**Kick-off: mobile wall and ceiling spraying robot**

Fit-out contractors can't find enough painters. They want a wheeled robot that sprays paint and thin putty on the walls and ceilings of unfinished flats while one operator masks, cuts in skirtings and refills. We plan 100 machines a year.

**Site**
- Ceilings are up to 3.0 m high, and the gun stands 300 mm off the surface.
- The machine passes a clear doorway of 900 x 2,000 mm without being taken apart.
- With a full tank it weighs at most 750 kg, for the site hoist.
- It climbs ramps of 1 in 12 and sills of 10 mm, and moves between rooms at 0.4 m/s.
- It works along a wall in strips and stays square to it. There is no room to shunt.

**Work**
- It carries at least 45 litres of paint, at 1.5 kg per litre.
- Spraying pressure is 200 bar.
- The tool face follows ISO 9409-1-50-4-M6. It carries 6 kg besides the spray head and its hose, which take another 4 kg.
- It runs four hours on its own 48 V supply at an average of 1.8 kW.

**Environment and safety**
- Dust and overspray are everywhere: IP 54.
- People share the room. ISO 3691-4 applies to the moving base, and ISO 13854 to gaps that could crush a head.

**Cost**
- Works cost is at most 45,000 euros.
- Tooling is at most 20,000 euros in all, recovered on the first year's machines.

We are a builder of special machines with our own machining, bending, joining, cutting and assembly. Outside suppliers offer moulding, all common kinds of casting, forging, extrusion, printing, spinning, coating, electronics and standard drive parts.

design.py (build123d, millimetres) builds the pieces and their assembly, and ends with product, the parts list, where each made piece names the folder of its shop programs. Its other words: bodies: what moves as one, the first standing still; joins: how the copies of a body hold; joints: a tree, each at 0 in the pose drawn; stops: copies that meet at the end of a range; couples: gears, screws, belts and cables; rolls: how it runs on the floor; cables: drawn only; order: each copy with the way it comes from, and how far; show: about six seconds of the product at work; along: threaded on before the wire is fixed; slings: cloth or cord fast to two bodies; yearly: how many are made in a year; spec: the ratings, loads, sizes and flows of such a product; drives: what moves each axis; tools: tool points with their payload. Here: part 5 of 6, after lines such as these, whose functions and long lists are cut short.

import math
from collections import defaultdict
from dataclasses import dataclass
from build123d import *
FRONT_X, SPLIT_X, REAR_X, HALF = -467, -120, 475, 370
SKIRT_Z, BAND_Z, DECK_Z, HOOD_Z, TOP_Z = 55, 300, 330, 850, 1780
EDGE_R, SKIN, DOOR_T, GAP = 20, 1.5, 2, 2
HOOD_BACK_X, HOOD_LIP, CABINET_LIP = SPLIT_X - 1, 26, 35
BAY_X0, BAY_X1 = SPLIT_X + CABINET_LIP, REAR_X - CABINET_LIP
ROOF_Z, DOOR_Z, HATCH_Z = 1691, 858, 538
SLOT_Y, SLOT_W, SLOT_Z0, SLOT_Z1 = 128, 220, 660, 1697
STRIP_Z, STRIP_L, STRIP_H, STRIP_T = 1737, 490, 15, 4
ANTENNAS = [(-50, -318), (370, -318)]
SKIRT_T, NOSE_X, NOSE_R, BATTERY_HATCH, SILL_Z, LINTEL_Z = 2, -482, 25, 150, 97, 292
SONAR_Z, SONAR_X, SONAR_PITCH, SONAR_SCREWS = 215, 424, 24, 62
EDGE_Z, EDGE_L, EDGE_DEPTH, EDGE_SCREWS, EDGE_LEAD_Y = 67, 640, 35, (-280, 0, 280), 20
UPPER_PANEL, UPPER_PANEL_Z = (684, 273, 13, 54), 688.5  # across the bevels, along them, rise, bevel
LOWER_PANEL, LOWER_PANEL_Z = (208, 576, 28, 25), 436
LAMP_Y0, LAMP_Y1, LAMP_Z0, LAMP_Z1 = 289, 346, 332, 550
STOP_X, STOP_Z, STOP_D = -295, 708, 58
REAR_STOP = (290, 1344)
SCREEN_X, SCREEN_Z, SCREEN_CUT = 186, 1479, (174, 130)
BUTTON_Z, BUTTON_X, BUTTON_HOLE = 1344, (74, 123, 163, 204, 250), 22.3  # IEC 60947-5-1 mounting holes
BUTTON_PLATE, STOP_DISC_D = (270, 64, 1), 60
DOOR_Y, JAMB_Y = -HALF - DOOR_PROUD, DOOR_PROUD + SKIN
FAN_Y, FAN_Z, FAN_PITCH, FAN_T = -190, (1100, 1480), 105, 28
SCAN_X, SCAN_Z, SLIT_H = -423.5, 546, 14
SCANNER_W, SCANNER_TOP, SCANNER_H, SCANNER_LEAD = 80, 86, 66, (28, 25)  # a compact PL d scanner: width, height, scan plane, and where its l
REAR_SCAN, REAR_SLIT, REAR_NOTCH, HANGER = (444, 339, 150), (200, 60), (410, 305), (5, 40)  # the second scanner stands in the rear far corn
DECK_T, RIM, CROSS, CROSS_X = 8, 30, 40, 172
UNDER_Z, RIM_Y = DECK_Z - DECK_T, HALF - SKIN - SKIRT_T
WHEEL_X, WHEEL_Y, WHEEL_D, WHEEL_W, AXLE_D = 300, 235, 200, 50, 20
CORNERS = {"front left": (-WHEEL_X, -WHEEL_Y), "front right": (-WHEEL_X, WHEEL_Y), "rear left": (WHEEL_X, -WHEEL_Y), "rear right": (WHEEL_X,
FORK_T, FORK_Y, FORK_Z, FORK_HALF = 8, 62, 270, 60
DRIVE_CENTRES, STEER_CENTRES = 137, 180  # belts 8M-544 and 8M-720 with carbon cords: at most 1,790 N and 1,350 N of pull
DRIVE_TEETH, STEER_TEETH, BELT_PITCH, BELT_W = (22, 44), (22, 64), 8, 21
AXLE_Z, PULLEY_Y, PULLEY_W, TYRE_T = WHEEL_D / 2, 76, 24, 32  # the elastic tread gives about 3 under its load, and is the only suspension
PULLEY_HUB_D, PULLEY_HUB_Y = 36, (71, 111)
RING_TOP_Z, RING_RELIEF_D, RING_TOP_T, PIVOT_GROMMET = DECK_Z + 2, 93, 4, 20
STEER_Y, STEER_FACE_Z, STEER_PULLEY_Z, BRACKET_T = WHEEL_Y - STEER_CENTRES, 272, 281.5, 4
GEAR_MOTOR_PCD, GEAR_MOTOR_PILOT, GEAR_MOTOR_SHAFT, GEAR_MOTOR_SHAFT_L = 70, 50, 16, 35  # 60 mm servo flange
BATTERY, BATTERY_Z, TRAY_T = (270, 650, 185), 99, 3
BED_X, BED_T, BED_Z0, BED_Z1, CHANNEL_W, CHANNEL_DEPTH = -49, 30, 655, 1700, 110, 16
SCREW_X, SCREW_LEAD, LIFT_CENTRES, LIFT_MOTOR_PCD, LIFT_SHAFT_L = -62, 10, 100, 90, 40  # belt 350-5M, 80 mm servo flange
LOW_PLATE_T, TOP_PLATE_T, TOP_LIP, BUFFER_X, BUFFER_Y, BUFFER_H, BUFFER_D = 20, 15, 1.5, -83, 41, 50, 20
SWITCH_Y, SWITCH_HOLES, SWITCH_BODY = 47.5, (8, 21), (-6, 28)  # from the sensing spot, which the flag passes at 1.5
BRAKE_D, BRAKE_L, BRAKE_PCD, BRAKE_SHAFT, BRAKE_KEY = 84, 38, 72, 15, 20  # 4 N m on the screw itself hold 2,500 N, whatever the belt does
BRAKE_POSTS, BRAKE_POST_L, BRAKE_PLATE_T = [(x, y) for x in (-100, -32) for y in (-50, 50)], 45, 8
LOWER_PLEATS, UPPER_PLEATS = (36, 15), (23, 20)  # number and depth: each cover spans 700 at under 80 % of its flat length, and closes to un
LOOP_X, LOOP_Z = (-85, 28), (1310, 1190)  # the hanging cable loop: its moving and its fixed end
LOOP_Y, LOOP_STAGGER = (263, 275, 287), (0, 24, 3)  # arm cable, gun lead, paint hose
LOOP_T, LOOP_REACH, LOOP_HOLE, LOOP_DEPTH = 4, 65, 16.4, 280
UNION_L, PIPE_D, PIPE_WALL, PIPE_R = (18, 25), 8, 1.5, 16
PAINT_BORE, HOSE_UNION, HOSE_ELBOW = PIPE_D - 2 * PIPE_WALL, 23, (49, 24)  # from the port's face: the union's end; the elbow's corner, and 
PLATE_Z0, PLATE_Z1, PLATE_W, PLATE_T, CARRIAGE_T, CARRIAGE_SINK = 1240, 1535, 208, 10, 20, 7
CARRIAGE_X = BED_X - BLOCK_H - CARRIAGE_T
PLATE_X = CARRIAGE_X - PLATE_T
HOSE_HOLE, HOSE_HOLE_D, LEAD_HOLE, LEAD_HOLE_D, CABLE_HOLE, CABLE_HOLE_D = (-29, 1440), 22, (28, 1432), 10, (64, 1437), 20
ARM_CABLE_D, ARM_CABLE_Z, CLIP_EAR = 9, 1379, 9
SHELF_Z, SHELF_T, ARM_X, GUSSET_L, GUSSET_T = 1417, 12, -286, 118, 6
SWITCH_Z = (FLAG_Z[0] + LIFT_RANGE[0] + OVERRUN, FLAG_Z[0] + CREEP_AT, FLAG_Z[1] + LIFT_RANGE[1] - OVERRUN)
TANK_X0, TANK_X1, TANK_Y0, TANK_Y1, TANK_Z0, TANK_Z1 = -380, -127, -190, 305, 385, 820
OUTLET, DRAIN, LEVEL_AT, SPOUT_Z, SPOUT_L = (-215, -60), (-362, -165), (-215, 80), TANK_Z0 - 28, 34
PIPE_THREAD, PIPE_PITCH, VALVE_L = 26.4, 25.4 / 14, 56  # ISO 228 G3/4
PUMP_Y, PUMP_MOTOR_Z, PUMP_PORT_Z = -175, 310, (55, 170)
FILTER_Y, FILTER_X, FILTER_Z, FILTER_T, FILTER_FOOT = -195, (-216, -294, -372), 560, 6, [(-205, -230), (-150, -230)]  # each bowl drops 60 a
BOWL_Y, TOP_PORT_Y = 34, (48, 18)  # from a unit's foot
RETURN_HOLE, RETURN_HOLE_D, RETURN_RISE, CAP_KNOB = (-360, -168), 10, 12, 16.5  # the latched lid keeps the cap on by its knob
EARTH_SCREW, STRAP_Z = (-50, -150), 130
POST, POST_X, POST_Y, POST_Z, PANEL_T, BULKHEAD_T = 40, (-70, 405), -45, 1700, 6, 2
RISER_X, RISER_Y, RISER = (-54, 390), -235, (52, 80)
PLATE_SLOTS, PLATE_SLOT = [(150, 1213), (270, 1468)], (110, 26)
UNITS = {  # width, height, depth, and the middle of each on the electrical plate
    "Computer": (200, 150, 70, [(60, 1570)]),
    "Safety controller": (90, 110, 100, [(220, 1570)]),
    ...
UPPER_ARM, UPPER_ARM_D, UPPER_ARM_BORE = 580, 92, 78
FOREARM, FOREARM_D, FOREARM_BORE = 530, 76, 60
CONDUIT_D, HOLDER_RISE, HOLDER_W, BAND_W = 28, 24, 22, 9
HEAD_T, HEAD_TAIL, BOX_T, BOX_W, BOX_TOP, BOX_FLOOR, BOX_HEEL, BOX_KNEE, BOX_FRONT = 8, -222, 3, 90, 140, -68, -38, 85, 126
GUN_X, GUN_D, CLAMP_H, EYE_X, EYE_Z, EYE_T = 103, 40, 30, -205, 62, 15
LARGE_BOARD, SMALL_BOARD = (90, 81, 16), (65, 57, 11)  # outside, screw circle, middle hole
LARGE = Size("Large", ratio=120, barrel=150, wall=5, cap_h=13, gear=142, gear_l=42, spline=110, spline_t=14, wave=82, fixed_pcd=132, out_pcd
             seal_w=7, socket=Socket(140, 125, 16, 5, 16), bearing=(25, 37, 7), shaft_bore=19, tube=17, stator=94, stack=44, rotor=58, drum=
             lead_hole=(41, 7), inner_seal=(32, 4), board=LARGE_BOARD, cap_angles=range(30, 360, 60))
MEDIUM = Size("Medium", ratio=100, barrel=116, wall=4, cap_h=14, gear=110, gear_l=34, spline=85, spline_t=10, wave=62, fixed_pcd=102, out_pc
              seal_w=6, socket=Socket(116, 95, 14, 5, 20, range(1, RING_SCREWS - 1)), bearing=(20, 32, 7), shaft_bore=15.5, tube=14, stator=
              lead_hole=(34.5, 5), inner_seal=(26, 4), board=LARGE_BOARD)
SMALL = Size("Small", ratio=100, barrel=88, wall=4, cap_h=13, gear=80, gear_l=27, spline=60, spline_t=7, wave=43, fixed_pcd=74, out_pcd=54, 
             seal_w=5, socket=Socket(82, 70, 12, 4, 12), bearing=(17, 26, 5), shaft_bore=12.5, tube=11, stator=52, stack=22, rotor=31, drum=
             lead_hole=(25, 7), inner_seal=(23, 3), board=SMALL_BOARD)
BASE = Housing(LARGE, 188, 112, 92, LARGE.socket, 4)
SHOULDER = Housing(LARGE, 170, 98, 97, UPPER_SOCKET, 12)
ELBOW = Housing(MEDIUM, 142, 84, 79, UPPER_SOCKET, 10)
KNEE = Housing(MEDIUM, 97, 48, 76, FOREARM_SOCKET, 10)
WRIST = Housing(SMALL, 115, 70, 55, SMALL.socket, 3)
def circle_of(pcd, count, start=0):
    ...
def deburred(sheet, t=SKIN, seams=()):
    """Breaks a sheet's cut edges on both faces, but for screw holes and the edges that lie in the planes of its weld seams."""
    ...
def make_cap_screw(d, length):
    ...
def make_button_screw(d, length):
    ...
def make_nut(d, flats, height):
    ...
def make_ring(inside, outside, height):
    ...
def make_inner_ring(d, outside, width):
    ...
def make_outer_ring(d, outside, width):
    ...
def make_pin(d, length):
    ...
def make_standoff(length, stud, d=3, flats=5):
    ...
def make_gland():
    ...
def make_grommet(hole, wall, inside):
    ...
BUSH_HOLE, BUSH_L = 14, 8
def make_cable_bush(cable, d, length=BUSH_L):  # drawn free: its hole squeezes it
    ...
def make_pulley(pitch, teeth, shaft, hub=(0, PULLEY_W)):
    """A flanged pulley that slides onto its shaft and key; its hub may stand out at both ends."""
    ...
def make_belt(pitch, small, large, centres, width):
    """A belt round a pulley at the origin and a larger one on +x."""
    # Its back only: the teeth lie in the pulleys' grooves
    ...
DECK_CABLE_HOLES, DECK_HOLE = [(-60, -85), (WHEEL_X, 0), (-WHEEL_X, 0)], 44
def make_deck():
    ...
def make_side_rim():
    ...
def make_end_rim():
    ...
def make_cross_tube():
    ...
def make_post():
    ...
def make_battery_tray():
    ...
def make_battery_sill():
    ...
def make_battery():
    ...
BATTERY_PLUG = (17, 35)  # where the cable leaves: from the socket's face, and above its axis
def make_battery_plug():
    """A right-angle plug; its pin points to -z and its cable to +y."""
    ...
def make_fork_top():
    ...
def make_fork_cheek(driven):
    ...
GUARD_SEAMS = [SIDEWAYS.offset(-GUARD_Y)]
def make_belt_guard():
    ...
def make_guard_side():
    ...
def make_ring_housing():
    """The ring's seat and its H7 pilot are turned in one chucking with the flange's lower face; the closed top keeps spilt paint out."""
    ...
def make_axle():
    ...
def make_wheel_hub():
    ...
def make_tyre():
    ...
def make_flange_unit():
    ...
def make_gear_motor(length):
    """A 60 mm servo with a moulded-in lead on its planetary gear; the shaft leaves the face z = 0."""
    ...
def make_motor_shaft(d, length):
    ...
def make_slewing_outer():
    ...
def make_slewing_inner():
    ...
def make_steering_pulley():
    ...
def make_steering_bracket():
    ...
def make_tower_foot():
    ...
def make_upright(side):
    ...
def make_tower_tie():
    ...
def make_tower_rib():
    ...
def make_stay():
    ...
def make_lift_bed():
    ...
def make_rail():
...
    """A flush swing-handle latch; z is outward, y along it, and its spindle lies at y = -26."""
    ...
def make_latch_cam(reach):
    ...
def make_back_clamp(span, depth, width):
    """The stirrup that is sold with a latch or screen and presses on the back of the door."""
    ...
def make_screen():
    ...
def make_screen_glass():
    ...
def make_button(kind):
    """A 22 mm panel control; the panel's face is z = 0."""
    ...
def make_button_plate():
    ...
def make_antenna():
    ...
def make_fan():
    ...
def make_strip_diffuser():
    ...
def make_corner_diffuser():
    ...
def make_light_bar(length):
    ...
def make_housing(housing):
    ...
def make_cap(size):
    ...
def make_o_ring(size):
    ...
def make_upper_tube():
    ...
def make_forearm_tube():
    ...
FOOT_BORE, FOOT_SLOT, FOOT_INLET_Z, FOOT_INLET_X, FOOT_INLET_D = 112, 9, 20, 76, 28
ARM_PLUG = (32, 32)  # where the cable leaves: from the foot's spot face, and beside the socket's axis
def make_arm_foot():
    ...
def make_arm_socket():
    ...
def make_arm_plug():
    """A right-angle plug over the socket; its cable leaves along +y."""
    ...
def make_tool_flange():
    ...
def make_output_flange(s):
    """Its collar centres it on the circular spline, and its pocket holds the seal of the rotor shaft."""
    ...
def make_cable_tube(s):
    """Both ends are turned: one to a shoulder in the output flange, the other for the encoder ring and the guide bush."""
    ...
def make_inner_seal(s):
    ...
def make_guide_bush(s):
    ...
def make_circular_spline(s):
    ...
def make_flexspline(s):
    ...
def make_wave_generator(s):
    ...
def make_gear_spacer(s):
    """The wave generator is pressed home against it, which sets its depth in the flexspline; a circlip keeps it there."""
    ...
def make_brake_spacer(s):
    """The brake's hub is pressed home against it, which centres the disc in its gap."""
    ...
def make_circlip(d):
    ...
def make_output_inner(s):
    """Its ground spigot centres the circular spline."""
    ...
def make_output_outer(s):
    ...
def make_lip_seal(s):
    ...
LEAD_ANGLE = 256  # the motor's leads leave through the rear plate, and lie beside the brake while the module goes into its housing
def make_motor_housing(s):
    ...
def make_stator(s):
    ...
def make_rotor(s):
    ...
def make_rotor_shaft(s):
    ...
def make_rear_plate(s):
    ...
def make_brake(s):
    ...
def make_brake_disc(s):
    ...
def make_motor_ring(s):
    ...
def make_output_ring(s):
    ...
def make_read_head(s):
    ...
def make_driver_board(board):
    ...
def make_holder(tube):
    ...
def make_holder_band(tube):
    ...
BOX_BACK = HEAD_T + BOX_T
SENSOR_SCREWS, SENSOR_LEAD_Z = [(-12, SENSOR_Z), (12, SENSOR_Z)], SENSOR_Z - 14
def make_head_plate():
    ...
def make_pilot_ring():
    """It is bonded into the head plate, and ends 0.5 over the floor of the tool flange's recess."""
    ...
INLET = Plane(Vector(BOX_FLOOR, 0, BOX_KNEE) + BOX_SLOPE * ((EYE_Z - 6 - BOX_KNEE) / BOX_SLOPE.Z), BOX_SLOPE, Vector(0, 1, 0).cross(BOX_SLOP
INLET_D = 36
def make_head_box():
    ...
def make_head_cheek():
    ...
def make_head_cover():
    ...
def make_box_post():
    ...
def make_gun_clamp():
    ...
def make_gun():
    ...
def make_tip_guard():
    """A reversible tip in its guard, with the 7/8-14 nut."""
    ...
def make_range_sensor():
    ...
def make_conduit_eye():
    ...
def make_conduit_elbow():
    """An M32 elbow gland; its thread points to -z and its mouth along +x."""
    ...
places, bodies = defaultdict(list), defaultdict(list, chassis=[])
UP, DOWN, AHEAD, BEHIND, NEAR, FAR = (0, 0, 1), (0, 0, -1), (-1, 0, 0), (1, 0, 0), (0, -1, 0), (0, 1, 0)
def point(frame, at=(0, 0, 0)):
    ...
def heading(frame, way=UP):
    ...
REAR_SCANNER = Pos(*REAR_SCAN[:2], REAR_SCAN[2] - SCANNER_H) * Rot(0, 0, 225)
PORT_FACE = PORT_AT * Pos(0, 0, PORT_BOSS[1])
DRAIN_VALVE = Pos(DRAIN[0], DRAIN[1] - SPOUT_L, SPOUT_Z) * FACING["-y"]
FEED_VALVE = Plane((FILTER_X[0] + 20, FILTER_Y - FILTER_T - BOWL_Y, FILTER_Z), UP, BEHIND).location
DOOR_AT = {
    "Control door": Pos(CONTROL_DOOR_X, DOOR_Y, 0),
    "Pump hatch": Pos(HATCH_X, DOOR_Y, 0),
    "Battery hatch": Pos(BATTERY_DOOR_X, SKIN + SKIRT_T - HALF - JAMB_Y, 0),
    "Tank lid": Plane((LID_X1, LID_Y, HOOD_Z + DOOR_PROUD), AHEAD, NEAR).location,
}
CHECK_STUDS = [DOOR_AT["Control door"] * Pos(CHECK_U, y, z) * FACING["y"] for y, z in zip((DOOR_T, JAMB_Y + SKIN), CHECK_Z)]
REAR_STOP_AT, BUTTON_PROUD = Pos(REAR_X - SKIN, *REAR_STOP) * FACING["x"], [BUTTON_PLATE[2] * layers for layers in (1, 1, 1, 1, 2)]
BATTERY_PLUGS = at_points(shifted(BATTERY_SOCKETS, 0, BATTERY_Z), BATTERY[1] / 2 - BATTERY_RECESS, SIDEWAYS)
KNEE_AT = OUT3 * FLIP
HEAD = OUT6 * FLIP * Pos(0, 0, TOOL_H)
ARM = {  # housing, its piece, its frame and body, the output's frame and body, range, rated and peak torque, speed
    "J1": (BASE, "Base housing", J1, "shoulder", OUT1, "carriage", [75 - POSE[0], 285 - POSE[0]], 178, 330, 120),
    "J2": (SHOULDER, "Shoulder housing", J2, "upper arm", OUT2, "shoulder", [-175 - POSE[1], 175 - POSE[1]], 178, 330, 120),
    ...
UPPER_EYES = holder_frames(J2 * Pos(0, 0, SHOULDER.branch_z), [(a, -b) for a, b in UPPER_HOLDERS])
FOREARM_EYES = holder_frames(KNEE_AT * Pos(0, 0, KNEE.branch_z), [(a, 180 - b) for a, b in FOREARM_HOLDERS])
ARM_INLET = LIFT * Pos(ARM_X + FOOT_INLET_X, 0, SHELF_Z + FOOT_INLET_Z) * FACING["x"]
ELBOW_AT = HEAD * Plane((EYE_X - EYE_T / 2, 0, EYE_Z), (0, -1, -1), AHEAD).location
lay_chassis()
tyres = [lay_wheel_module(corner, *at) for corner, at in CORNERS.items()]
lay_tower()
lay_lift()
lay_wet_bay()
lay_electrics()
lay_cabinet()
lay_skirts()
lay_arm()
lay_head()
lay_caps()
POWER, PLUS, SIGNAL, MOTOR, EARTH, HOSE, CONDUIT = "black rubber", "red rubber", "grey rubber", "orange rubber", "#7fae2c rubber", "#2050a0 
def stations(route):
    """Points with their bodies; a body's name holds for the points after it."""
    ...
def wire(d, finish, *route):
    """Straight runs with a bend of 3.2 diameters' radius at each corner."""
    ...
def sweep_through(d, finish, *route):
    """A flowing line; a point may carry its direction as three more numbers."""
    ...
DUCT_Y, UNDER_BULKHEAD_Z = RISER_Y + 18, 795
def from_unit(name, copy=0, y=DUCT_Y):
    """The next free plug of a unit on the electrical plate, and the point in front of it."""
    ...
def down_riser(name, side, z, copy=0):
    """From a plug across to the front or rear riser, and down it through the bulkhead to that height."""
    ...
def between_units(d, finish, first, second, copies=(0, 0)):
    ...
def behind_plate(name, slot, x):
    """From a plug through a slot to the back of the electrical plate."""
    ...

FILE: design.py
def wire_supply():
    (x, y), top = DECK_CABLE_HOLES[0], (BATTERY_Z + BATTERY[2] + UNDER_Z) / 2
    for unit, finish, side, plug in zip(("Terminal block", "Fuse"), (POWER, PLUS), (-1, 1), BATTERY_PLUGS):
        end = point(plug, (0, BATTERY_PLUG[1], BATTERY_PLUG[0]))
        wire(10, finish, *down_riser(unit, 0, UNDER_BULKHEAD_Z), (x + 10 * side, y, UNDER_BULKHEAD_Z - 60), (x + 10 * side, y, top), (*end[:2], top), end)
    for first, second, copies in (("Fuse", "Isolator", (0, 0)), ("Isolator", "Contactor", (0, 0)), ("Contactor", "Contactor", (0, 1)), ("Contactor", "Terminal block", (1, 0))):
        between_units(10, PLUS, first, second, copies)
    between_units(7, PLUS, "Isolator", "Terminal block")
    between_units(7, POWER, "Terminal block", "Converter")
    for name, (_, _, _, middles) in UNITS.items():
        for copy in range(len(middles) * (name not in ("Fuse", "Isolator", "Contactor", "Terminal block"))):
            heavy = name.endswith("drive") or name == "Arm controller"
            between_units(13 if name == "Pump drive" else 10 if heavy else 6, POWER, "Terminal block", name, (0, copy))
            if heavy:
                between_units(5, SIGNAL, "Network switch", name, (0, copy))
                between_units(4, SIGNAL, "Safety controller", name, (0, copy))
    for first, second, copy in (("Computer", "Network switch", 0), ("Safety controller", "Network switch", 0), ("Safety controller", "Contactor", 0), ("Safety controller", "Contactor", 1)):
        between_units(5, SIGNAL, first, second, (0, copy))


LOW_RUN_Z, HIGH_RUN_Z, FAR_WINDOW_Y, NEAR_RUN_Y = DECK_Z + 22, TANK_Z0 - 8, 276, -278
STEER_PLUG_Z, DRIVE_PLUG_Z = STEER_FACE_Z - 148, AXLE_Z + DRIVE_CENTRES + 30


def far_side(name, copy=0, y=FAR_WINDOW_Y):
    """Down the front riser, across the cabinet in front of the tower, and through the far window."""
    return [*down_riser(name, 0, LOW_RUN_Z + 50, copy), (-100, -150, LOW_RUN_Z + 50), (-100, y, LOW_RUN_Z + 8), (-180, y, LOW_RUN_Z + 8)]


def near_side(name, y, z=LOW_RUN_Z, copy=0):
    """Down the front riser and through the near window."""
    return [*down_riser(name, 0, z + 70, copy), (-60, y, z), (-150, y, z)]


def to_deck_hole(name, side, dx, dy, copy=0):
    """To the hole in the deck between the steering motors of the front or rear axle."""
    x = (2 * side - 1) * WHEEL_X + dx
    return [*down_riser(name, 1, UNDER_BULKHEAD_Z, copy), (x, dy, UNDER_BULKHEAD_Z)] if side else [*near_side(name, dy - 62, HIGH_RUN_Z, copy), (-190, dy - 28, HIGH_RUN_Z), (x, dy, HIGH_RUN_Z)]


def service_loop(x, y, z, rise):
    """One loose turn over a steering pivot, which takes up the fork's swing."""
    a, ahead, hand = 45, 40, math.copysign(1, y)
    return [(x - ahead, y + hand * a, z), (x - ahead, y - hand * a, z), (x + a, y - hand * a, z), (x + a, y, z + rise), (x, y, z + rise)]


def wire_base():
    for copy, (corner, (x, y)) in enumerate(CORNERS.items()):
        side, hand = int(x > 0), math.copysign(1, y)
        wire(7, MOTOR, *to_deck_hole("Wheel drive", side, -6, -5 * hand, copy), (x - 6, -5 * hand, STEER_PLUG_Z), (x - 6, hand * (STEER_Y - 28), STEER_PLUG_Z))
        route = {
            "front left": lambda: [*near_side("Wheel drive", NEAR_RUN_Y, copy=copy), *service_loop(x, y, LOW_RUN_Z, 8)],
            "front right": lambda: [*far_side("Wheel drive", copy), *service_loop(x, y, LOW_RUN_Z, 8)],
            "rear left": lambda: [*down_riser("Wheel drive", 1, 480, copy), (420, NEAR_RUN_Y, 420), (420, NEAR_RUN_Y, DECK_Z + 13), *service_loop(x, y, DECK_Z + 13, 7)],
            "rear right": lambda: [*down_riser("Wheel drive", 1, UNDER_BULKHEAD_Z, copy), (x, y, UNDER_BULKHEAD_Z)],
        }[corner]()
        wire(7, MOTOR, *route, (x, y, UNDER_Z - 10), f"{corner} fork", (x, y, DRIVE_PLUG_Z))
    for side, nose in enumerate((NOSE_X, REAR_X - SKIN)):
        way = 2 * side - 1
        back, run, flank = nose - way * (SKIRT_T + 9), nose - way * (SKIRT_T + 26), HALF - SKIN - SKIRT_T - 9
        wire(4, SIGNAL, *to_deck_hole("Safety controller", side, 6, 3), (way * WHEEL_X + 6, 3, SONAR_Z + 20), (back, 3, SONAR_Z + 20))
        for hand in (-1, 1):
            wire(4, SIGNAL, (back, 8 * hand, SONAR_Z), (run, 8 * hand, SONAR_Z), (run, hand * (flank - 45), SONAR_Z), (way * SONAR_X, hand * (flank - 22), SONAR_Z), (way * SONAR_X, hand * flank, SONAR_Z))
        wire(4, SIGNAL, *to_deck_hole("Safety controller", side, 6, -3), (way * WHEEL_X + 6, -3, EDGE_Z), (nose - way * 40, -way * EDGE_LEAD_Y, EDGE_Z), (nose, -way * EDGE_LEAD_Y, EDGE_Z))
    for unit, v in (("Safety controller", -1), ("Network switch", 1)):
        along, up = SCANNER_LEAD[0], SCANNER_LEAD[1] + 6 * v
        x, y, z = SCAN_X + along, 85 + 5 * v, REAR_SCAN[2] - SCANNER_H + up
        wire(5, SIGNAL, *near_side(unit, 3 * v - 62, HIGH_RUN_Z), (-190, 3 * v - 24, HIGH_RUN_Z), (-350, y, HIGH_RUN_Z), (x, y, HIGH_RUN_Z), (x, y, SCANNER_Z + up), (x, SCANNER_W / 2, SCANNER_Z + up))
        wire(5, SIGNAL, *to_deck_hole(unit, 1, 11, 9 * v), (WHEEL_X + 11, 9 * v, z), (462, 9 * v, z), *(point(REAR_SCANNER, (along, SCANNER_W / 2 + out, up)) for out in (14, 0)))
    lug = Vector(*EARTH_SCREW, DECK_Z) + (ROPE_EYE[0], 0, ROPE_EYE[1])
    wire(4, EARTH, tuple(lug), tuple(lug + (16, 0, 0)), (-8, -150, DECK_Z + 16), (-50, -150, DECK_Z + 18), (-50, -150, PUMP_Z + 45), (30, -130, PUMP_Z + 45), (30, -130, PUMP_Z + 8))
    wire(4, EARTH, tuple(lug), tuple(lug + (16, 0, 0)), (-8, -110, DECK_Z + 12), (-105, -110, DECK_Z + 30), (TANK_X1 - 30, -110, DECK_Z + 30), (TANK_X1 - 30, -110, DECK_Z + 3))


def wire_compartment():
    bar_x, bar_y, bar_z = FRONT_X + SKIN + 7, LAMP_Y0 + 12, LAMP_Z0 + 60
    wire(4, SIGNAL, *near_side("Computer", NEAR_RUN_Y - 8, 620), (bar_x + 40, NEAR_RUN_Y - 8, 620), (bar_x + 40, -bar_y, bar_z), (bar_x, -bar_y, bar_z))
    switch = [point(DOOR_AT["Tank lid"], (u, JAMB_Y + SKIN + 6, 178)) for u in (0, 120, LID_SWITCH[0])]
    wire(4, SIGNAL, *near_side("Safety controller", -210, 695), (-172, -210, 695), (-172, -210, switch[0][2]), *switch)
    wire(4, SIGNAL, *far_side("Computer", y=FAR_WINDOW_Y + 10), (TANK_X0 - 20, bar_y, LOW_RUN_Z + 8), (TANK_X0 - 30, bar_y, bar_z), (bar_x, bar_y, bar_z))
    wire(5, SIGNAL, *near_side("Safety controller", NEAR_RUN_Y + 8, 606), (STOP_X, NEAR_RUN_Y + 8, 606), (STOP_X, NEAR_RUN_Y + 8, STOP_Z), (STOP_X, SKIN - HALF + 74, STOP_Z))
    wire(4, SIGNAL, *near_side("Computer", -54, HIGH_RUN_Z), (-170, 0, LOW_RUN_Z - 4), (*LEVEL_AT, LOW_RUN_Z - 4), (*LEVEL_AT, TANK_Z0 - 14))
    for unit, x, z, front in (("Computer", FILTER_X[1], FILTER_Z, 60), ("Safety controller", FILTER_X[2], FILTER_Z - 50, 54)):
        wire(4, SIGNAL, *near_side(unit, NEAR_RUN_Y - 6, z), (x, NEAR_RUN_Y - 6, z), (x, FILTER_Y - FILTER_T - front, z))
    wire(13, MOTOR, *down_riser("Pump drive", 1, UNDER_BULKHEAD_Z + 10), (425, PUMP_Y, UNDER_BULKHEAD_Z - 50), (425, PUMP_Y, PUMP_Z + PUMP_MOTOR_Z), (365, PUMP_Y, PUMP_Z + PUMP_MOTOR_Z))


def wire_cabinet():
    inside, hinge_x = -HALF + 85, CONTROL_DOOR_X + 40
    on_door = [("Computer", SCREEN_X, SCREEN_Z, 34), *(("Computer" if x in BUTTON_X[2:4] else "Safety controller", x, BUTTON_Z, 46 - proud) for x, proud in zip(BUTTON_X, BUTTON_PROUD))]
    for k, (unit, x, z, depth) in enumerate(on_door):
        route, y = from_unit(unit), inside - 3 * k
        wire(4, SIGNAL, *route, (hinge_x, DUCT_Y, route[1][2]), (hinge_x, y, 1200), "control door", (hinge_x + 50, y, 1200), (hinge_x + 50, y, z), (x, y, z), (x, DOOR_Y + depth, z))
    low, high = (Vector(point(frame, (ROPE_EYE[0], 0, 1 + ROPE_EYE[1]))) for frame in CHECK_STUDS)
    sweep_through(3, "steel", "control door", (*low, *BEHIND), (*((low + high) / 2 + (38, 6, 0)), *UP), "chassis", (*high, *AHEAD))  # the check rope ends the door's swing
    for x, y in ANTENNAS:
        wire(4, POWER, *from_unit("Computer"), (x, y, ROOF_Z), (x, y, TOP_Z - 14))
    middle = (BAY_X0 + BAY_X1) / 2
    wire(4, SIGNAL, *from_unit("Computer"), (middle, inside, STRIP_Z), (middle, SKIN - HALF + 7, STRIP_Z))
    for z in FAN_Z:
        route, x = from_unit("Terminal block"), REAR_X - SKIN - FAN_T
        wire(4, POWER, *route, (x - 25, FAN_Y - 57, route[1][2]), (x - 25, FAN_Y - 57, z + 40), (x, FAN_Y - 57, z + 40))
    plug_z, x = BED_Z1 - 122, MOTOR_X + 140
    wire(10, MOTOR, *behind_plate("Lift drive", 0, x), (x, SLOT_Y, PLATE_SLOTS[0][1]), (x, SLOT_Y, plug_z), (MOTOR_X + 52, SLOT_Y, plug_z))
    for k, z in enumerate(SWITCH_Z):
        x, y, switch_x = 120 + 10 * k, SLOT_Y + SWITCH_Y - 4, BED_X + CHANNEL_DEPTH - 6
        wire(3, SIGNAL, *behind_plate("Safety controller", 0, x), (x, y, PLATE_SLOTS[0][1]), (x, y, z + 40), (switch_x, y, z + 40), (switch_x, y, z + SWITCH_BODY[1]))
    x, z = 155, BRAKE_Z - BRAKE_L + 12
    wire(6, SIGNAL, *behind_plate("Safety controller", 0, x), (x, SLOT_Y, PLATE_SLOTS[0][1]), (x, SLOT_Y, z), (SCREW_X + BRAKE_D / 2, SLOT_Y, z))
    wire(5, SIGNAL, *behind_plate("Safety controller", 1, 300), (300, REAR_STOP[0], PLATE_SLOTS[1][1]), (300, *REAR_STOP), point(REAR_STOP_AT, (0, 0, -74)))


CARRIAGE_BACK, UNDER_LIFT_Z = CARRIAGE_X + CARRIAGE_T, BRAKE_Z - BRAKE_L - 24
HOSE_START, CONDUIT_START, SLEEVE_D = Vector(point(PORT_FACE, (HOSE_ELBOW[1], 0, HOSE_ELBOW[0]))), (-180, 64, 1552, -0.45, -0.7, 0.55), 22


def hanging_loop(k):
    """Up beside the tower, over and down through the anchor, round the free bend and up through the carriage's bracket."""
    (moving, fixed), y, (top, anchor) = (x + LOOP_STAGGER[k] for x in LOOP_X), LOOP_Y[k], LOOP_Z
    return [(fixed + 110, y, anchor + 60), (fixed, y, anchor + 60), (fixed, y, anchor - 10), (fixed, y, anchor - LOOP_DEPTH), (moving, y, anchor - LOOP_DEPTH), "carriage", (moving, y, top + 15)]

def lay_hoses():
    def port(unit, y):
        return FILTER_X[unit], FILTER_Y - FILTER_T - y, FILTER_Z + 34

    def over(spot, z):
        return (*spot[:2], z)

    (near, far), top = TOP_PORT_Y, FILTER_Z + 104
    outlet, valve, drain = (OUTLET[0] + SPOUT_L, OUTLET[1], SPOUT_Z), point(FEED_VALVE, (0, 0, VALVE_L)), point(DRAIN_VALVE, (0, 0, VALVE_L))
    suction, pressure = ((-15, PUMP_Y, PUMP_Z + z) for z in PUMP_PORT_Z)
    wire(19, HOSE, outlet, (-88, *outlet[1:]), (-80, valve[1], SPOUT_Z + 20), (-80, *valve[1:]), valve)
    wire(19, HOSE, drain, (drain[0], -335, SPOUT_Z), (-170, -335, SPOUT_Z))
    wire(19, HOSE, port(0, BOWL_Y), over(port(0, BOWL_Y), top), (-78, port(0, BOWL_Y)[1], top), (-78, PUMP_Y + 15, suction[2] + 100), (-78, PUMP_Y, suction[2]), suction)
    wire(10, HOSE, pressure, (-55, *pressure[1:]), (-55, port(1, far)[1], top + 22), over(port(1, far), top + 22), port(1, far))
    wire(10, HOSE, port(1, near), over(port(1, near), top - 25), over(port(2, near), top - 25), port(2, near))
    x, y = RETURN_HOLE
    wire(10, HOSE, (FILTER_X[2], FILTER_Y - FILTER_T - 70, FILTER_Z), (FILTER_X[2], -308, FILTER_Z), (x, -308, TANK_Z1 + RETURN_RISE), (x, y - 24, TANK_Z1 + RETURN_RISE))
    # The paint's line is three hoses, each with both ends screwed on: to the anchor, round the loop, and from the union over the shelf through the conduit
    *to_anchor, _, low, across, _, _ = hanging_loop(2)
    wire(10, HOSE, port(2, far), over(port(2, far), top + 5), (FILTER_X[1] - 20, FILTER_Y - 3, top + 5), (-100, FILTER_Y - 3, top + 5), (-100, FILTER_Y - 3, UNDER_LIFT_Z), (-100, LOOP_Y[2], UNDER_LIFT_Z),
         (LOOP_X[1] + 110, LOOP_Y[2], UNDER_LIFT_Z), *to_anchor, over(low, LOOP_Z[1] - LOOP_T + UNION_L[1]))
    wire(10, HOSE, over(low, LOOP_Z[1] - LOOP_T - UNION_L[0]), low, across, "carriage", over(across, LOOP_Z[0] - UNION_L[0]))
    y, z = SLOT_Y + LEAD_HOLE[0], LEAD_HOLE[1]  # the gun's lead is tied under the pipe, and joins the hose in its sleeve
    wire(4, SIGNAL, *behind_plate("Computer", 1, 240), (240, LOOP_Y[1], PLATE_SLOTS[1][1]), *hanging_loop(1), (LOOP_X[0] + LOOP_STAGGER[1], LOOP_Y[1], z - 50), (PIPE_X, LOOP_Y[1] - 15, z), (PIPE_X, y, z),
         (PLATE_X - 26, y, z), *(tuple(HOSE_START + step) for step in ((8, 28, 4), (0, 6, 30))))


def lay_conduit():
    """The conduit carries the paint hose and the gun's lead along the outside of the arm."""
    def eye(frame, tube, side):
        return (*point(frame, (tube / 2 + HOLDER_RISE, 0, side * HOLDER_W / 2)), *heading(frame))

    upper, fore = ([eye(frame, tube, side) for frame in frames for side in (-1, 1)] for frames, tube in ((UPPER_EYES, UPPER_ARM_D), (FOREARM_EYES, FOREARM_D)))
    sweep_through(SLEEVE_D, POWER, "carriage", (*HOSE_START, *UP), CONDUIT_START)  # a black guard sleeve covers the hose up to the conduit
    sweep_through(CONDUIT_D, CONDUIT, "carriage", CONDUIT_START, (-250, -14, 1578),
                  "shoulder", (-360, -46, 1583), "upper arm", (-458, -61, 1621), *upper, (-488, 40, 2032), (-438, 25, 2124), (-440, 80, 2236),
                  "forearm", (-466, 195, 2287), *fore, (-745, 545, 2196), "wrist 1", (-850, 590, 2134), "head", (-897, 705, 2044), (-892, 810, 1987),
                  (*point(ELBOW_AT, (34, 0, 44)), *heading(ELBOW_AT, AHEAD)))
    sweep_through(CONDUIT_D, CONDUIT, "head", (*point(ELBOW_AT, (0, 0, -EYE_T - 10)), *heading(ELBOW_AT, DOWN)), (*point(HEAD * INLET.location), *heading(HEAD * INLET.location, DOWN)))
    for d, finish, y, z, end in ((10, HOSE, -4, BOX_BACK + 70, GUN_X - 36), (4, SIGNAL, 6, BOX_BACK + 45, GUN_X - GUN_D / 2)):
        wire(d, finish, "head", *(point(HEAD, p) for p in (INLET.origin + (0, y, 0), INLET.offset(-30).origin + (0, y, 0), (30, 0, z), (end, 0, z))))


PLUG_RISE, IN_ANGLE, OUT_ANGLE, BRAKE_ANGLE, ENCODER_ANGLE = 13.5, 12, 168, 135, 52


def wire_arm():
    def at(name, r, angle, z):
        return point(ARM[name][2], (*circle_of(2 * r, 1, angle)[0], z))

    def by_branch(name):
        """From the board's plug over its edge, down beside the motor and out of the branch."""
        housing, s = ARM[name][0], ARM[name][0].size
        edge, top = s.board[0] / 2 + {LARGE: 16, MEDIUM: 4.6, SMALL: 3.8}[s], s.board_z + PLUG_RISE
        return [ARM[name][3], at(name, edge - 22 + 6 * (s is SMALL) - 8 * (s is LARGE), IN_ANGLE, top), at(name, edge, IN_ANGLE, top), at(name, edge, IN_ANGLE, top - 23),
                at(name, edge, 0, housing.branch_z), at(name, housing.branch_x + 5, 0, housing.branch_z)]

    def by_tube(name):
        """From the board's plug down the hollow axis to the output."""
        s = ARM[name][0].size
        top = s.board_z + PLUG_RISE
        return [ARM[name][3], at(name, 20 if s is SMALL else 27, OUT_ANGLE, top), at(name, 0, 0, top), at(name, 0, 0, s.encoder_z), ARM[name][5], at(name, 0, 0, s.web_z + 8)]

    inlet_z, hole_y, hole_z = SHELF_Z + FOOT_INLET_Z, SLOT_Y + CABLE_HOLE[0], CABLE_HOLE[1]
    x, plug = CARRIAGE_BACK + ARM_CABLE_D / 2, point(ARM_INLET, (0, ARM_PLUG[1], ARM_PLUG[0]))
    wire(ARM_CABLE_D, POWER, *behind_plate("Arm controller", 1, 260), (260, LOOP_Y[0], PLATE_SLOTS[1][1]), *hanging_loop(0), (x, LOOP_Y[0], ARM_CABLE_Z), (x, hole_y, ARM_CABLE_Z), (x, hole_y, hole_z),
         (plug[0], hole_y, hole_z), plug)
    wire(7, POWER, "carriage", point(ARM_INLET, (0, 0, -2)), (ARM_X, SLOT_Y, inlet_z), *backward(by_tube("J1")))
    wire(7, POWER, *by_branch("J1"), *backward(by_tube("J2")))
    wire(7, POWER, *by_branch("J2"), *backward(by_branch("J3")))
    wire(5.5, POWER, *by_tube("J3"), point(KNEE_AT, (0, 0, KNEE.branch_z)), *backward(by_branch("J4")))
    wire(5.5, POWER, *by_tube("J4"), *backward(by_branch("J5")))
    wire(5.5, POWER, *by_tube("J5"), *backward(by_branch("J6")))
    wire(3, SIGNAL, *by_tube("J6"), *(point(HEAD, p) for p in ((0, 0, 45), (40, 34, 60), (BOX_TOP - 45, 34, SENSOR_LEAD_Z), (BOX_TOP - 14, 16, SENSOR_LEAD_Z), (BOX_TOP - 14, 0, SENSOR_LEAD_Z), (BOX_TOP, 0, SENSOR_LEAD_Z))))
    for name, (housing, _, _, body, *_) in ARM.items():
        s = housing.size
        edge, plug = max(s.board[0] / 2 + 4, s.can / 2 + 5), 0.39 * s.board[0]
        hole, rim = max(s.lead_hole[0], (s.brake + s.lead) / 2 + 0.5), s.board[0] / 2 + 3.6
        way = ((s.lead_hole[0] - 1, s.plate_z - 2), (hole, s.brake_z), (hole, s.brake_z + 5), (rim, s.reader_z - 4), (rim, s.board_z + PLUG_RISE), (plug - 3, s.board_z + PLUG_RISE))
        wire(s.lead, MOTOR, body, *(at(name, r, LEAD_ANGLE, z) for r, z in way))
        for d, finish, angle, r, z, rise in ((2, SIGNAL, BRAKE_ANGLE, s.brake / 2, s.brake_z + s.brake_l / 2, 7), (1.5, SIGNAL, ENCODER_ANGLE, s.board[0] / 2 - 1, s.reader_z + 0.8, 7)):
            top, out = s.board_z + rise, max(edge, r + 3.3 * d)
            wire(d, finish, body, at(name, r, angle, z), at(name, out, angle, z), at(name, out, angle, top), at(name, plug, angle, top))


def backward(route):
    return [item for body, at, _ in stations(route)[::-1] for item in (body, tuple(at))]


wire_supply()
wire_base()
wire_compartment()
wire_cabinet()
lay_hoses()
lay_conduit()
wire_arm()


def copies(piece, shape):
    return [shape.moved(place) for place in places[piece]]


if __name__ == "__main__":
    assembly = Compound(children=[
        *copies("Deck", make_deck()),  # Deck
        *copies("Side rim", make_side_rim()),  # Side rim
        *copies("End rim", make_end_rim()),  # End rim
        *copies("Cross tube", make_cross_tube()),  # Cross tube
        *copies("Battery tray", make_battery_tray()),  # Battery tray
        *copies("Battery sill", deburred(make_battery_sill(), TRAY_T)),  # Battery sill
        *copies("Post", make_post()),  # Post
        *copies("Scanner hanger", make_scanner_hanger()),  # Scanner hanger
        *copies("Earth lug", make_crimped_eye()),  # Earth lug
        *copies("Earth strap", make_earth_strap()),  # Earth strap
        *copies("Fork top", make_fork_top()),  # Fork top
        *copies("Drive cheek", make_fork_cheek(True)),  # Drive cheek
        *copies("Idle cheek", make_fork_cheek(False)),  # Idle cheek
        *copies("Wheel gear motor", make_gear_motor(180)),  # Wheel gear motor
        *copies("Wheel motor shaft", make_motor_shaft(GEAR_MOTOR_SHAFT, GEAR_MOTOR_SHAFT_L)),  # Wheel motor shaft
        *copies("Axle", make_axle()),  # Axle
        *copies("Wheel hub", make_wheel_hub()),  # Wheel hub
        *copies("Tyre", make_tyre()),  # Tyre
        *copies("Flange unit", make_flange_unit()),  # Flange unit
        *copies("Flange unit insert", make_ring(AXLE_D - 0.02, 30.2, FORK_Y - 28)),  # Flange unit insert
        *copies("Spacer ring", make_ring(AXLE_D + 0.2, 25, PULLEY_HUB_Y[0] - FORK_Y)),  # Spacer ring
        *copies("Wheel pulley", make_pulley(BELT_PITCH, DRIVE_TEETH[1], AXLE_D, [y - PULLEY_Y for y in PULLEY_HUB_Y])),  # Wheel pulley
        *copies("End washer", make_ring(8.4, 24, 2)),  # End washer
        *copies("Drive pulley", make_pulley(BELT_PITCH, DRIVE_TEETH[0], GEAR_MOTOR_SHAFT)),  # Drive pulley
        *copies("Drive belt", make_belt(BELT_PITCH, *DRIVE_TEETH, DRIVE_CENTRES, BELT_W)),  # Drive belt
        *copies("Belt guard", deburred(make_belt_guard(), seams=GUARD_SEAMS)),  # Belt guard
        *copies("Guard side", deburred(make_guard_side(), seams=GUARD_SEAMS)),  # Guard side
        *copies("Steering pulley", make_steering_pulley()),  # Steering pulley
        *copies("Slewing ring outer", make_slewing_outer()),  # Slewing ring outer
        *copies("Slewing ring inner", make_slewing_inner()),  # Slewing ring inner
        *copies("Ring housing", make_ring_housing()),  # Ring housing
        *copies("Pivot grommet", make_grommet(PIVOT_GROMMET, RING_TOP_T, 10)),  # Pivot grommet
        *copies("Steering bracket", make_steering_bracket()),  # Steering bracket
        *copies("Steering gear motor", make_gear_motor(160)),  # Steering gear motor
        *copies("Steering motor shaft", make_motor_shaft(GEAR_MOTOR_SHAFT, GEAR_MOTOR_SHAFT_L)),  # Steering motor shaft
        *copies("Steering pinion", make_pulley(BELT_PITCH, STEER_TEETH[0], GEAR_MOTOR_SHAFT)),  # Steering pinion
        *copies("Steering belt", make_belt(BELT_PITCH, *STEER_TEETH, STEER_CENTRES, BELT_W)),  # Steering belt
        *copies("Tower foot", make_tower_foot()),  # Tower foot
        *copies("Left upright", make_upright(-1)),  # Left upright
        *copies("Right upright", make_upright(1)),  # Right upright
        *copies("Tower tie", make_tower_tie()),  # Tower tie
        *copies("Tower rib", make_tower_rib()),  # Tower rib
        *copies("Loop anchor", make_loop_anchor()),  # Loop anchor
        *copies("Lift bed", make_lift_bed()),  # Lift bed
        *copies("Rail", make_rail()),  # Rail
        *copies("Limit switch", make_limit_switch()),  # Limit switch
        *copies("Rail block", make_rail_block()),  # Rail block
        *copies("Low plate", make_low_plate()),  # Low plate
        *copies("Screw support", make_screw_support()),  # Screw support
        *copies("Support sleeve", make_support_sleeve()),  # Support sleeve
        *copies("Ball screw", make_ball_screw()),  # Ball screw
        *copies("Ball nut", make_ball_nut()),  # Ball nut
        *copies("Nut block", make_nut_block()),  # Nut block
        *copies("Switch flag", make_switch_flag()),  # Switch flag
        *copies("Lock nut", make_nut(20, 30, 11)),  # Lock nut
        *copies("Brake post", make_standoff(BRAKE_POST_L, 12, 6, 10)),  # Brake post
        *copies("Brake plate", make_brake_plate()),  # Brake plate
        *copies("Screw brake", make_screw_brake()),  # Screw brake
        *copies("Screw brake disc", make_screw_brake_disc()),  # Screw brake disc
        *copies("Carriage", make_carriage()),  # Carriage
        *copies("Stop bar", make_stop_bar()),  # Stop bar
        *copies("Loop bracket", make_loop_bracket()),  # Loop bracket
        *copies("Top plate", make_top_plate()),  # Top plate
        *copies("Outer ring 6004", make_outer_ring(20, 42, 12)),  # Outer ring 6004
        *copies("Inner ring 6004", make_inner_ring(20, 42, 12)),  # Inner ring 6004
        *copies("Buffer post", make_standoff(BUFFER_H - BUFFER_D, 12, 6, 13)),  # Buffer post
        *copies("Buffer", make_buffer()),  # Buffer
        *copies("Lift motor", make_lift_motor()),  # Lift motor
        *copies("Lift motor shaft", make_motor_shaft(19, LIFT_SHAFT_L)),  # Lift motor shaft
        *copies("Lift pulley", make_pulley(5, 30, 19)),  # Lift pulley
        *copies("Lift belt", make_belt(5, 30, 30, LIFT_CENTRES, 20)),  # Lift belt
        *copies("Loop gland", make_gland()),  # Loop gland
        *copies("Loop gland nut", make_nut(16, 22, 5)),  # Loop gland nut
        *copies("Bulkhead union", make_bulkhead_union()),  # Bulkhead union
        *copies("Bulkhead union nut", make_nut(16, 22, 6)),  # Bulkhead union nut
        *copies("Paint pipe", make_paint_pipe()),  # Paint pipe
        *copies("Pipe nut", make_pipe_nut()),  # Pipe nut
        *copies("Hose port", make_hose_port()),  # Hose port
        *copies("Hose union", make_hose_union()),  # Hose union
        *copies("Hose elbow", make_hose_elbow()),  # Hose elbow
        *copies("Cable clip", make_saddle_clip(ARM_CABLE_D)),  # Cable clip
        *copies("Lower bellows", make_bellows(PLATE_Z0 - BED_Z0, *LOWER_PLEATS)),  # Lower bellows
        *copies("Upper bellows", make_bellows(BED_Z1 - PLATE_Z1, *UPPER_PLEATS)),  # Upper bellows
        *copies("Deck grommet", make_grommet(DECK_HOLE, DECK_T, 36)),  # Deck grommet
        *copies("Rubber mount", make_rubber_mount()),  # Rubber mount
        *copies("Drip tray", make_drip_tray()),  # Drip tray
        *copies("Tray end", make_trough_end(tray_section())),  # Tray end
        *copies("Pump", make_pump()),  # Pump
        *copies("Filter bracket", make_filter_bracket()),  # Filter bracket
        *copies("Suction strainer", make_strainer()),  # Suction strainer
        *copies("Pressure filter", make_pressure_filter()),  # Pressure filter
        *copies("Dump valve", make_dump_valve()),  # Dump valve
        *copies("Ball valve", make_ball_valve()),  # Ball valve
        *copies("Filter tray", make_filter_tray()),  # Filter tray
        *copies("Filter tray end", make_trough_end(catch_section())),  # Filter tray end
        *copies("Tank body", make_tank_body()),  # Tank body
        *copies("Tank end", make_trough_end(tank_section())),  # Tank end
        *copies("Tank top", make_tank_top()),  # Tank top
        *copies("Tank neck", make_tank_neck()),  # Tank neck
        *copies("Tank outlet", make_tank_outlet()),  # Tank outlet
        *copies("Tank foot", make_tank_foot()),  # Tank foot
        *copies("Return elbow", make_return_elbow()),  # Return elbow
        *copies("Level sensor", make_pin(30, 14)),  # Level sensor
        *copies("Tank cap", make_tank_cap()),  # Tank cap
        *copies("Scanner stand", make_scanner_stand()),  # Scanner stand
        *copies("Laser scanner", make_scanner()),  # Laser scanner
        *copies("Bulkhead", make_bulkhead()),  # Bulkhead
        *copies("Riser entry", make_cable_entry(RISER, BULKHEAD_T)),  # Riser entry
        *copies("Electrical plate", make_electrical_plate()),  # Electrical plate
        *copies("Plate entry", make_cable_entry(PLATE_SLOT, PANEL_T)),  # Plate entry
        *copies("Edge seal", make_edge_seal()),  # Edge seal
        *copies("Computer", make_unit("Computer")),  # Computer
        *copies("Safety controller", make_unit("Safety controller")),  # Safety controller
        *copies("Network switch", make_unit("Network switch")),  # Network switch
        *copies("Converter", make_unit("Converter")),  # Converter
        *copies("Arm controller", make_unit("Arm controller")),  # Arm controller
        *copies("Pump drive", make_unit("Pump drive")),  # Pump drive
        *copies("Wheel drive", make_unit("Wheel drive")),  # Wheel drive
        *copies("Lift drive", make_unit("Lift drive")),  # Lift drive
        *copies("Fuse", make_unit("Fuse")),  # Fuse
        *copies("Isolator", make_unit("Isolator")),  # Isolator
        *copies("Contactor", make_unit("Contactor")),  # Contactor
        *copies("Terminal block", make_unit("Terminal block")),  # Terminal block
        *copies("Cabinet front", deburred(make_cabinet_front(), seams=WALL_SEAMS)),  # Cabinet front
        *copies("Lower cabinet front", deburred(make_cabinet_front(False), seams=WALL_SEAMS)),  # Lower cabinet front
        *copies("Ball corner 35", make_ball_corner(CABINET_LIP)),  # Ball corner 35
        *copies("Near frame", deburred(make_side_frame(DOOR_Z - GAP), seams=BAY_SEAMS)),  # Near frame
        *copies("Far frame", deburred(make_side_frame(ROOF_Z), seams=BAY_SEAMS)),  # Far frame
        *copies("Roof", deburred(make_roof(), seams=BAY_SEAMS)),  # Roof
        *copies("Stay", make_stay()),  # Stay
        *copies("Sill", make_sill()),  # Sill
        *copies("Cabinet back", deburred(make_cabinet_back(), seams=WALL_SEAMS)),  # Cabinet back
        *copies("Lower cabinet back", deburred(make_cabinet_back(False), seams=WALL_SEAMS)),  # Lower cabinet back
        *copies("Control door", deburred(make_door("Control door"), DOOR_T)),  # Control door
        *copies("Hinge leaf", make_hinge_leaf()),  # Hinge leaf
        *copies("Hinge bracket", make_hinge_bracket()),  # Hinge bracket
        *copies("Foot tab", make_foot_tab()),  # Foot tab
        *copies("Control door jamb", make_jamb("Control door")),  # Control door jamb
        *copies("Hinge gutter", make_hinge_gutter()),  # Hinge gutter
        *copies("Gutter end", make_gutter_end()),  # Gutter end
        *copies("Control door seal", make_v_seal("Control door")),  # Control door seal
        *copies("Rope eye", make_crimped_eye()),  # Rope eye
        *copies("Vent mat", make_vent_mat()),  # Vent mat
        *copies("Latch", make_latch()),  # Latch
        *copies("Latch cam 70", make_latch_cam(70)),  # Latch cam 70
        *copies("Latch clamp", make_back_clamp(30, 14, 16)),  # Latch clamp
        *copies("Screen", make_screen()),  # Screen
        *copies("Screen glass", make_screen_glass()),  # Screen glass
        *copies("Screen clamp", make_back_clamp(184, 34, 16)),  # Screen clamp
        *copies("Button plate", deburred(make_button_plate(), BUTTON_PLATE[2])),  # Button plate
        *copies("Stop disc", make_ring(BUTTON_HOLE, STOP_DISC_D, BUTTON_PLATE[2])),  # Stop disc
        *copies("Key switch", make_button("key")),  # Key switch
        *copies("Ring nut", make_ring(22, 29, 6)),  # Ring nut
        *copies("Start button", make_button("push")),  # Start button
        *copies("Pause button", make_button("push")),  # Pause button
        *copies("Fault lamp", make_button("lamp")),  # Fault lamp
        *copies("Stop button", make_button("stop")),  # Stop button
        *copies("Antenna", make_antenna()),  # Antenna
        *copies("Strip diffuser", make_strip_diffuser()),  # Strip diffuser
        *copies("Long light bar", make_light_bar(STRIP_L)),  # Long light bar
        *copies("Fan", make_fan()),  # Fan
        *copies("Side panel", deburred(make_side_panel())),  # Side panel
        *copies("Side panel spacer", make_side_spacer()),  # Side panel spacer
        *copies("Lock lug", make_lock_lug()),  # Lock lug
        *copies("Service panel", deburred(make_service_panel())),  # Service panel
        *copies("Hood front", deburred(make_hood_front(), seams=WALL_SEAMS)),  # Hood front
        *copies("Ball corner 26", make_ball_corner(HOOD_LIP)),  # Ball corner 26
        *copies("Hood", deburred(make_hood(), seams=BAY_SEAMS)),  # Hood
        *copies("Hood back", deburred(make_hood_back(), seams=WALL_SEAMS)),  # Hood back
        *copies("Stop cup", make_stop_cup()),  # Stop cup
        *copies("Pump hatch", make_door("Pump hatch")),  # Pump hatch
        *copies("Tank lid", deburred(make_door("Tank lid"), DOOR_T)),  # Tank lid
        *copies("Pump hatch jamb", make_jamb("Pump hatch")),  # Pump hatch jamb
        *copies("Pump hatch seal", make_door_seal("Pump hatch")),  # Pump hatch seal
        *copies("Tank lid jamb", make_jamb("Tank lid")),  # Tank lid jamb
        *copies("Tank lid seal", make_door_seal("Tank lid")),  # Tank lid seal
        *copies("Lid switch", make_lid_switch()),  # Lid switch
        *copies("Latch cam 46", make_latch_cam(46)),  # Latch cam 46
        *copies("Upper front panel", deburred(make_raised_panel(UPPER_PANEL))),  # Upper front panel
        *copies("Upper front panel spacer", make_panel_spacer(UPPER_PANEL)),  # Upper front panel spacer
        *copies("Lower front panel", deburred(make_raised_panel(LOWER_PANEL))),  # Lower front panel
        *copies("Lower front panel spacer", make_panel_spacer(LOWER_PANEL)),  # Lower front panel spacer
        *copies("Corner diffuser", make_corner_diffuser()),  # Corner diffuser
        *copies("Short light bar", make_light_bar(176)),  # Short light bar
        *copies("Battery", make_battery()),  # Battery
        *copies("Battery plug", make_battery_plug()),  # Battery plug
        *copies("Rear skirt", deburred(make_rear_skirt(), SKIRT_T)),  # Rear skirt
        *copies("Battery hatch jamb", make_jamb("Battery hatch")),  # Battery hatch jamb
        *copies("Battery hatch seal", make_door_seal("Battery hatch")),  # Battery hatch seal
        *copies("Sonar", make_sonar()),  # Sonar
        *copies("Front skirt", deburred(make_front_skirt(), SKIRT_T)),  # Front skirt
        *copies("Ledge", deburred(make_ledge(), SKIRT_T)),  # Ledge
        *copies("Battery hatch", deburred(make_door("Battery hatch"), DOOR_T)),  # Battery hatch
        *copies("Latch cam 52", make_latch_cam(52)),  # Latch cam 52
        *copies("Contact edge", make_contact_edge()),  # Contact edge
        *copies("Front band", deburred(make_band(True))),  # Front band
        *copies("Rear band", deburred(make_band(False))),  # Rear band
        *copies("Face plate", make_face_plate()),  # Face plate
        *copies("Shelf", make_shelf()),  # Shelf
        *copies("Gusset", make_gusset()),  # Gusset
        *copies("Lead grommet", make_grommet(LEAD_HOLE_D, PLATE_T, 5)),  # Lead grommet
        *copies("Cable grommet", make_grommet(CABLE_HOLE_D, PLATE_T, 14)),  # Cable grommet
        *copies("Arm foot", make_arm_foot()),  # Arm foot
        *copies("Arm socket", make_arm_socket()),  # Arm socket
        *copies("Arm plug", make_arm_plug()),  # Arm plug
        *copies("Base housing", make_housing(BASE)),  # Base housing
        *copies("Large motor housing", make_motor_housing(LARGE)),  # Large motor housing
        *copies("Outer ring 6805", make_outer_ring(*LARGE.bearing)),  # Outer ring 6805
        *copies("Inner ring 6805", make_inner_ring(*LARGE.bearing)),  # Inner ring 6805
        *copies("Large stator", make_stator(LARGE)),  # Large stator
        *copies("Large rotor shaft", make_rotor_shaft(LARGE)),  # Large rotor shaft
        *copies("Large rotor", make_rotor(LARGE)),  # Large rotor
        *copies("Large rear plate", make_rear_plate(LARGE)),  # Large rear plate
        *copies("Large brake", make_brake(LARGE)),  # Large brake
        *copies("Large brake disc", make_brake_disc(LARGE)),  # Large brake disc
        *copies("Large motor encoder ring", make_motor_ring(LARGE)),  # Large motor encoder ring
        *copies("Large wave generator", make_wave_generator(LARGE)),  # Large wave generator
        *copies("Large gear spacer", make_gear_spacer(LARGE)),  # Large gear spacer
        *copies("Large brake spacer", make_brake_spacer(LARGE)),  # Large brake spacer
        *copies("Circlip 25", make_circlip(LARGE.bearing[0])),  # Circlip 25
        *copies("Large flexspline", make_flexspline(LARGE)),  # Large flexspline
        *copies("Large output bearing outer", make_output_outer(LARGE)),  # Large output bearing outer
        *copies("Large output bearing inner", make_output_inner(LARGE)),  # Large output bearing inner
        *copies("Large circular spline", make_circular_spline(LARGE)),  # Large circular spline
        *copies("Large output flange", make_output_flange(LARGE)),  # Large output flange
        *copies("Large inner seal", make_inner_seal(LARGE)),  # Large inner seal
        *copies("Large cable tube", make_cable_tube(LARGE)),  # Large cable tube
        *copies("Large lip seal", make_lip_seal(LARGE)),  # Large lip seal
        *copies("Large output encoder ring", make_output_ring(LARGE)),  # Large output encoder ring
        *copies("Large read head", make_read_head(LARGE)),  # Large read head
        *copies("Large guide bush", make_guide_bush(LARGE)),  # Large guide bush
        *copies("Large driver board", make_driver_board(LARGE_BOARD)),  # Large driver board
        *copies("Large O-ring", make_o_ring(LARGE)),  # Large O-ring
        *copies("Large cap", make_cap(LARGE)),  # Large cap
        *copies("Sealing washer", make_ring(3.1, 6, 1)),  # Sealing washer
        *copies("Shoulder housing", make_housing(SHOULDER)),  # Shoulder housing
        *copies("Upper tube", make_upper_tube()),  # Upper tube

        *copies("Elbow housing", make_housing(ELBOW)),  # Elbow housing
        *copies("Medium motor housing", make_motor_housing(MEDIUM)),  # Medium motor housing
        *copies("Outer ring 6804", make_outer_ring(*MEDIUM.bearing)),  # Outer ring 6804
        *copies("Inner ring 6804", make_inner_ring(*MEDIUM.bearing)),  # Inner ring 6804
        *copies("Medium stator", make_stator(MEDIUM)),  # Medium stator
        *copies("Medium rotor shaft", make_rotor_shaft(MEDIUM)),  # Medium rotor shaft
        *copies("Medium rotor", make_rotor(MEDIUM)),  # Medium rotor
        *copies("Medium rear plate", make_rear_plate(MEDIUM)),  # Medium rear plate
        *copies("Medium brake", make_brake(MEDIUM)),  # Medium brake
        *copies("Medium brake disc", make_brake_disc(MEDIUM)),  # Medium brake disc
        *copies("Medium motor encoder ring", make_motor_ring(MEDIUM)),  # Medium motor encoder ring
        *copies("Medium wave generator", make_wave_generator(MEDIUM)),  # Medium wave generator
        *copies("Medium gear spacer", make_gear_spacer(MEDIUM)),  # Medium gear spacer
        *copies("Medium brake spacer", make_brake_spacer(MEDIUM)),  # Medium brake spacer
        *copies("Circlip 20", make_circlip(MEDIUM.bearing[0])),  # Circlip 20
        *copies("Medium flexspline", make_flexspline(MEDIUM)),  # Medium flexspline
        *copies("Medium output bearing outer", make_output_outer(MEDIUM)),  # Medium output bearing outer
        *copies("Medium output bearing inner", make_output_inner(MEDIUM)),  # Medium output bearing inner
        *copies("Medium circular spline", make_circular_spline(MEDIUM)),  # Medium circular spline
        *copies("Medium output flange", make_output_flange(MEDIUM)),  # Medium output flange
        *copies("Medium inner seal", make_inner_seal(MEDIUM)),  # Medium inner seal
        *copies("Medium cable tube", make_cable_tube(MEDIUM)),  # Medium cable tube
        *copies("Medium lip seal", make_lip_seal(MEDIUM)),  # Medium lip seal
        *copies("Medium output encoder ring", make_output_ring(MEDIUM)),  # Medium output encoder ring
        *copies("Medium read head", make_read_head(MEDIUM)),  # Medium read head
        *copies("Medium guide bush", make_guide_bush(MEDIUM)),  # Medium guide bush
        *copies("Medium O-ring", make_o_ring(MEDIUM)),  # Medium O-ring
        *copies("Medium cap", make_cap(MEDIUM)),  # Medium cap
        *copies("Forearm elbow", make_housing(KNEE)),  # Forearm elbow
        *copies("Forearm tube", make_forearm_tube()),  # Forearm tube
        *copies("Wrist housing", make_housing(WRIST)),  # Wrist housing
        *copies("Small motor housing", make_motor_housing(SMALL)),  # Small motor housing
        *copies("Outer ring 6803", make_outer_ring(*SMALL.bearing)),  # Outer ring 6803
        *copies("Inner ring 6803", make_inner_ring(*SMALL.bearing)),  # Inner ring 6803
        *copies("Small stator", make_stator(SMALL)),  # Small stator
        *copies("Small rotor shaft", make_rotor_shaft(SMALL)),  # Small rotor shaft
        *copies("Small rotor", make_rotor(SMALL)),  # Small rotor
        *copies("Small rear plate", make_rear_plate(SMALL)),  # Small rear plate
        *copies("Small brake", make_brake(SMALL)),  # Small brake
        *copies("Small brake disc", make_brake_disc(SMALL)),  # Small brake disc
        *copies("Small motor encoder ring", make_motor_ring(SMALL)),  # Small motor encoder ring
        *copies("Small wave generator", make_wave_generator(SMALL)),  # Small wave generator
        *copies("Small gear spacer", make_gear_spacer(SMALL)),  # Small gear spacer
        *copies("Small brake spacer", make_brake_spacer(SMALL)),  # Small brake spacer
        *copies("Circlip 17", make_circlip(SMALL.bearing[0])),  # Circlip 17
        *copies("Small flexspline", make_flexspline(SMALL)),  # Small flexspline
        *copies("Small output bearing outer", make_output_outer(SMALL)),  # Small output bearing outer
        *copies("Small output bearing inner", make_output_inner(SMALL)),  # Small output bearing inner
        *copies("Small circular spline", make_circular_spline(SMALL)),  # Small circular spline
        *copies("Small output flange", make_output_flange(SMALL)),  # Small output flange
        *copies("Small inner seal", make_inner_seal(SMALL)),  # Small inner seal
        *copies("Small cable tube", make_cable_tube(SMALL)),  # Small cable tube
        *copies("Small lip seal", make_lip_seal(SMALL)),  # Small lip seal
        *copies("Small output encoder ring", make_output_ring(SMALL)),  # Small output encoder ring
        *copies("Small read head", make_read_head(SMALL)),  # Small read head
        *copies("Small guide bush", make_guide_bush(SMALL)),  # Small guide bush
        *copies("Small driver board", make_driver_board(SMALL_BOARD)),  # Small driver board
        *copies("Small O-ring", make_o_ring(SMALL)),  # Small O-ring
        *copies("Small cap", make_cap(SMALL)),  # Small cap
        *copies("Tool flange", make_tool_flange()),  # Tool flange
        *copies("Flange bush", make_cable_bush(3, 14.8)),  # Flange bush
        *copies("Pilot ring", make_pilot_ring()),  # Pilot ring
        *copies("Upper holder", make_holder(UPPER_ARM_D)),  # Upper holder
        *copies("Upper band", make_holder_band(UPPER_ARM_D)),  # Upper band
        *copies("Forearm holder", make_holder(FOREARM_D)),  # Forearm holder
        *copies("Forearm band", make_holder_band(FOREARM_D)),  # Forearm band
        *copies("Head plate", make_head_plate()),  # Head plate
        *copies("Conduit eye", make_conduit_eye()),  # Conduit eye
        *copies("Conduit elbow", make_conduit_elbow()),  # Conduit elbow
        *copies("Gland nut", make_nut(32, 39, 7)),  # Gland nut
        *copies("Head box", make_head_box()),  # Head box
        *copies("Sensor bush", make_cable_bush(3, 8, BOX_T + 0.8)),  # Sensor bush
        *copies("Box grommet", make_grommet(BUSH_HOLE, BOX_T, 8)),  # Box grommet
        *copies("Inlet grommet", make_grommet(INLET_D, BOX_T, CONDUIT_D)),  # Inlet grommet
        *copies("Range sensor", make_range_sensor()),  # Range sensor
        *copies("Gun clamp", make_gun_clamp()),  # Gun clamp
        *copies("Gun", make_gun()),  # Gun
        *copies("Box post", make_box_post()),  # Box post
        *copies("Head cover", make_head_cover()),  # Head cover
        *copies("Head cheek", make_head_cheek()),  # Head cheek
        *copies("Tip guard", make_tip_guard()),  # Tip guard
        *copies("Button screw M3x5", make_button_screw(3, 5)),  # Button screw M3x5
        *copies("Button screw M3x8", make_button_screw(3, 8)),  # Button screw M3x8
        *copies("Button screw M4x8", make_button_screw(4, 8)),  # Button screw M4x8
        *copies("Button screw M4x10", make_button_screw(4, 10)),  # Button screw M4x10
        *copies("Button screw M4x12", make_button_screw(4, 12)),  # Button screw M4x12
        *copies("Button screw M4x35", make_button_screw(4, 35)),  # Button screw M4x35
        *copies("Button screw M5x8", make_button_screw(5, 8)),  # Button screw M5x8
        *copies("Button screw M5x10", make_button_screw(5, 10)),  # Button screw M5x10
        *copies("Button screw M5x12", make_button_screw(5, 12)),  # Button screw M5x12
        *copies("Button screw M6x10", make_button_screw(6, 10)),  # Button screw M6x10
        *copies("Button screw M6x16", make_button_screw(6, 16)),  # Button screw M6x16
        *copies("Button screw M8x16", make_button_screw(8, 16)),  # Button screw M8x16
        *copies("Button screw M8x20", make_button_screw(8, 20)),  # Button screw M8x20
        *copies("Cap screw M3x12", make_cap_screw(3, 12)),  # Cap screw M3x12
        *copies("Cap screw M3x14", make_cap_screw(3, 14)),  # Cap screw M3x14
        *copies("Cap screw M3x20", make_cap_screw(3, 20)),  # Cap screw M3x20
        *copies("Cap screw M3x25", make_cap_screw(3, 25)),  # Cap screw M3x25
        *copies("Cap screw M3x30", make_cap_screw(3, 30)),  # Cap screw M3x30
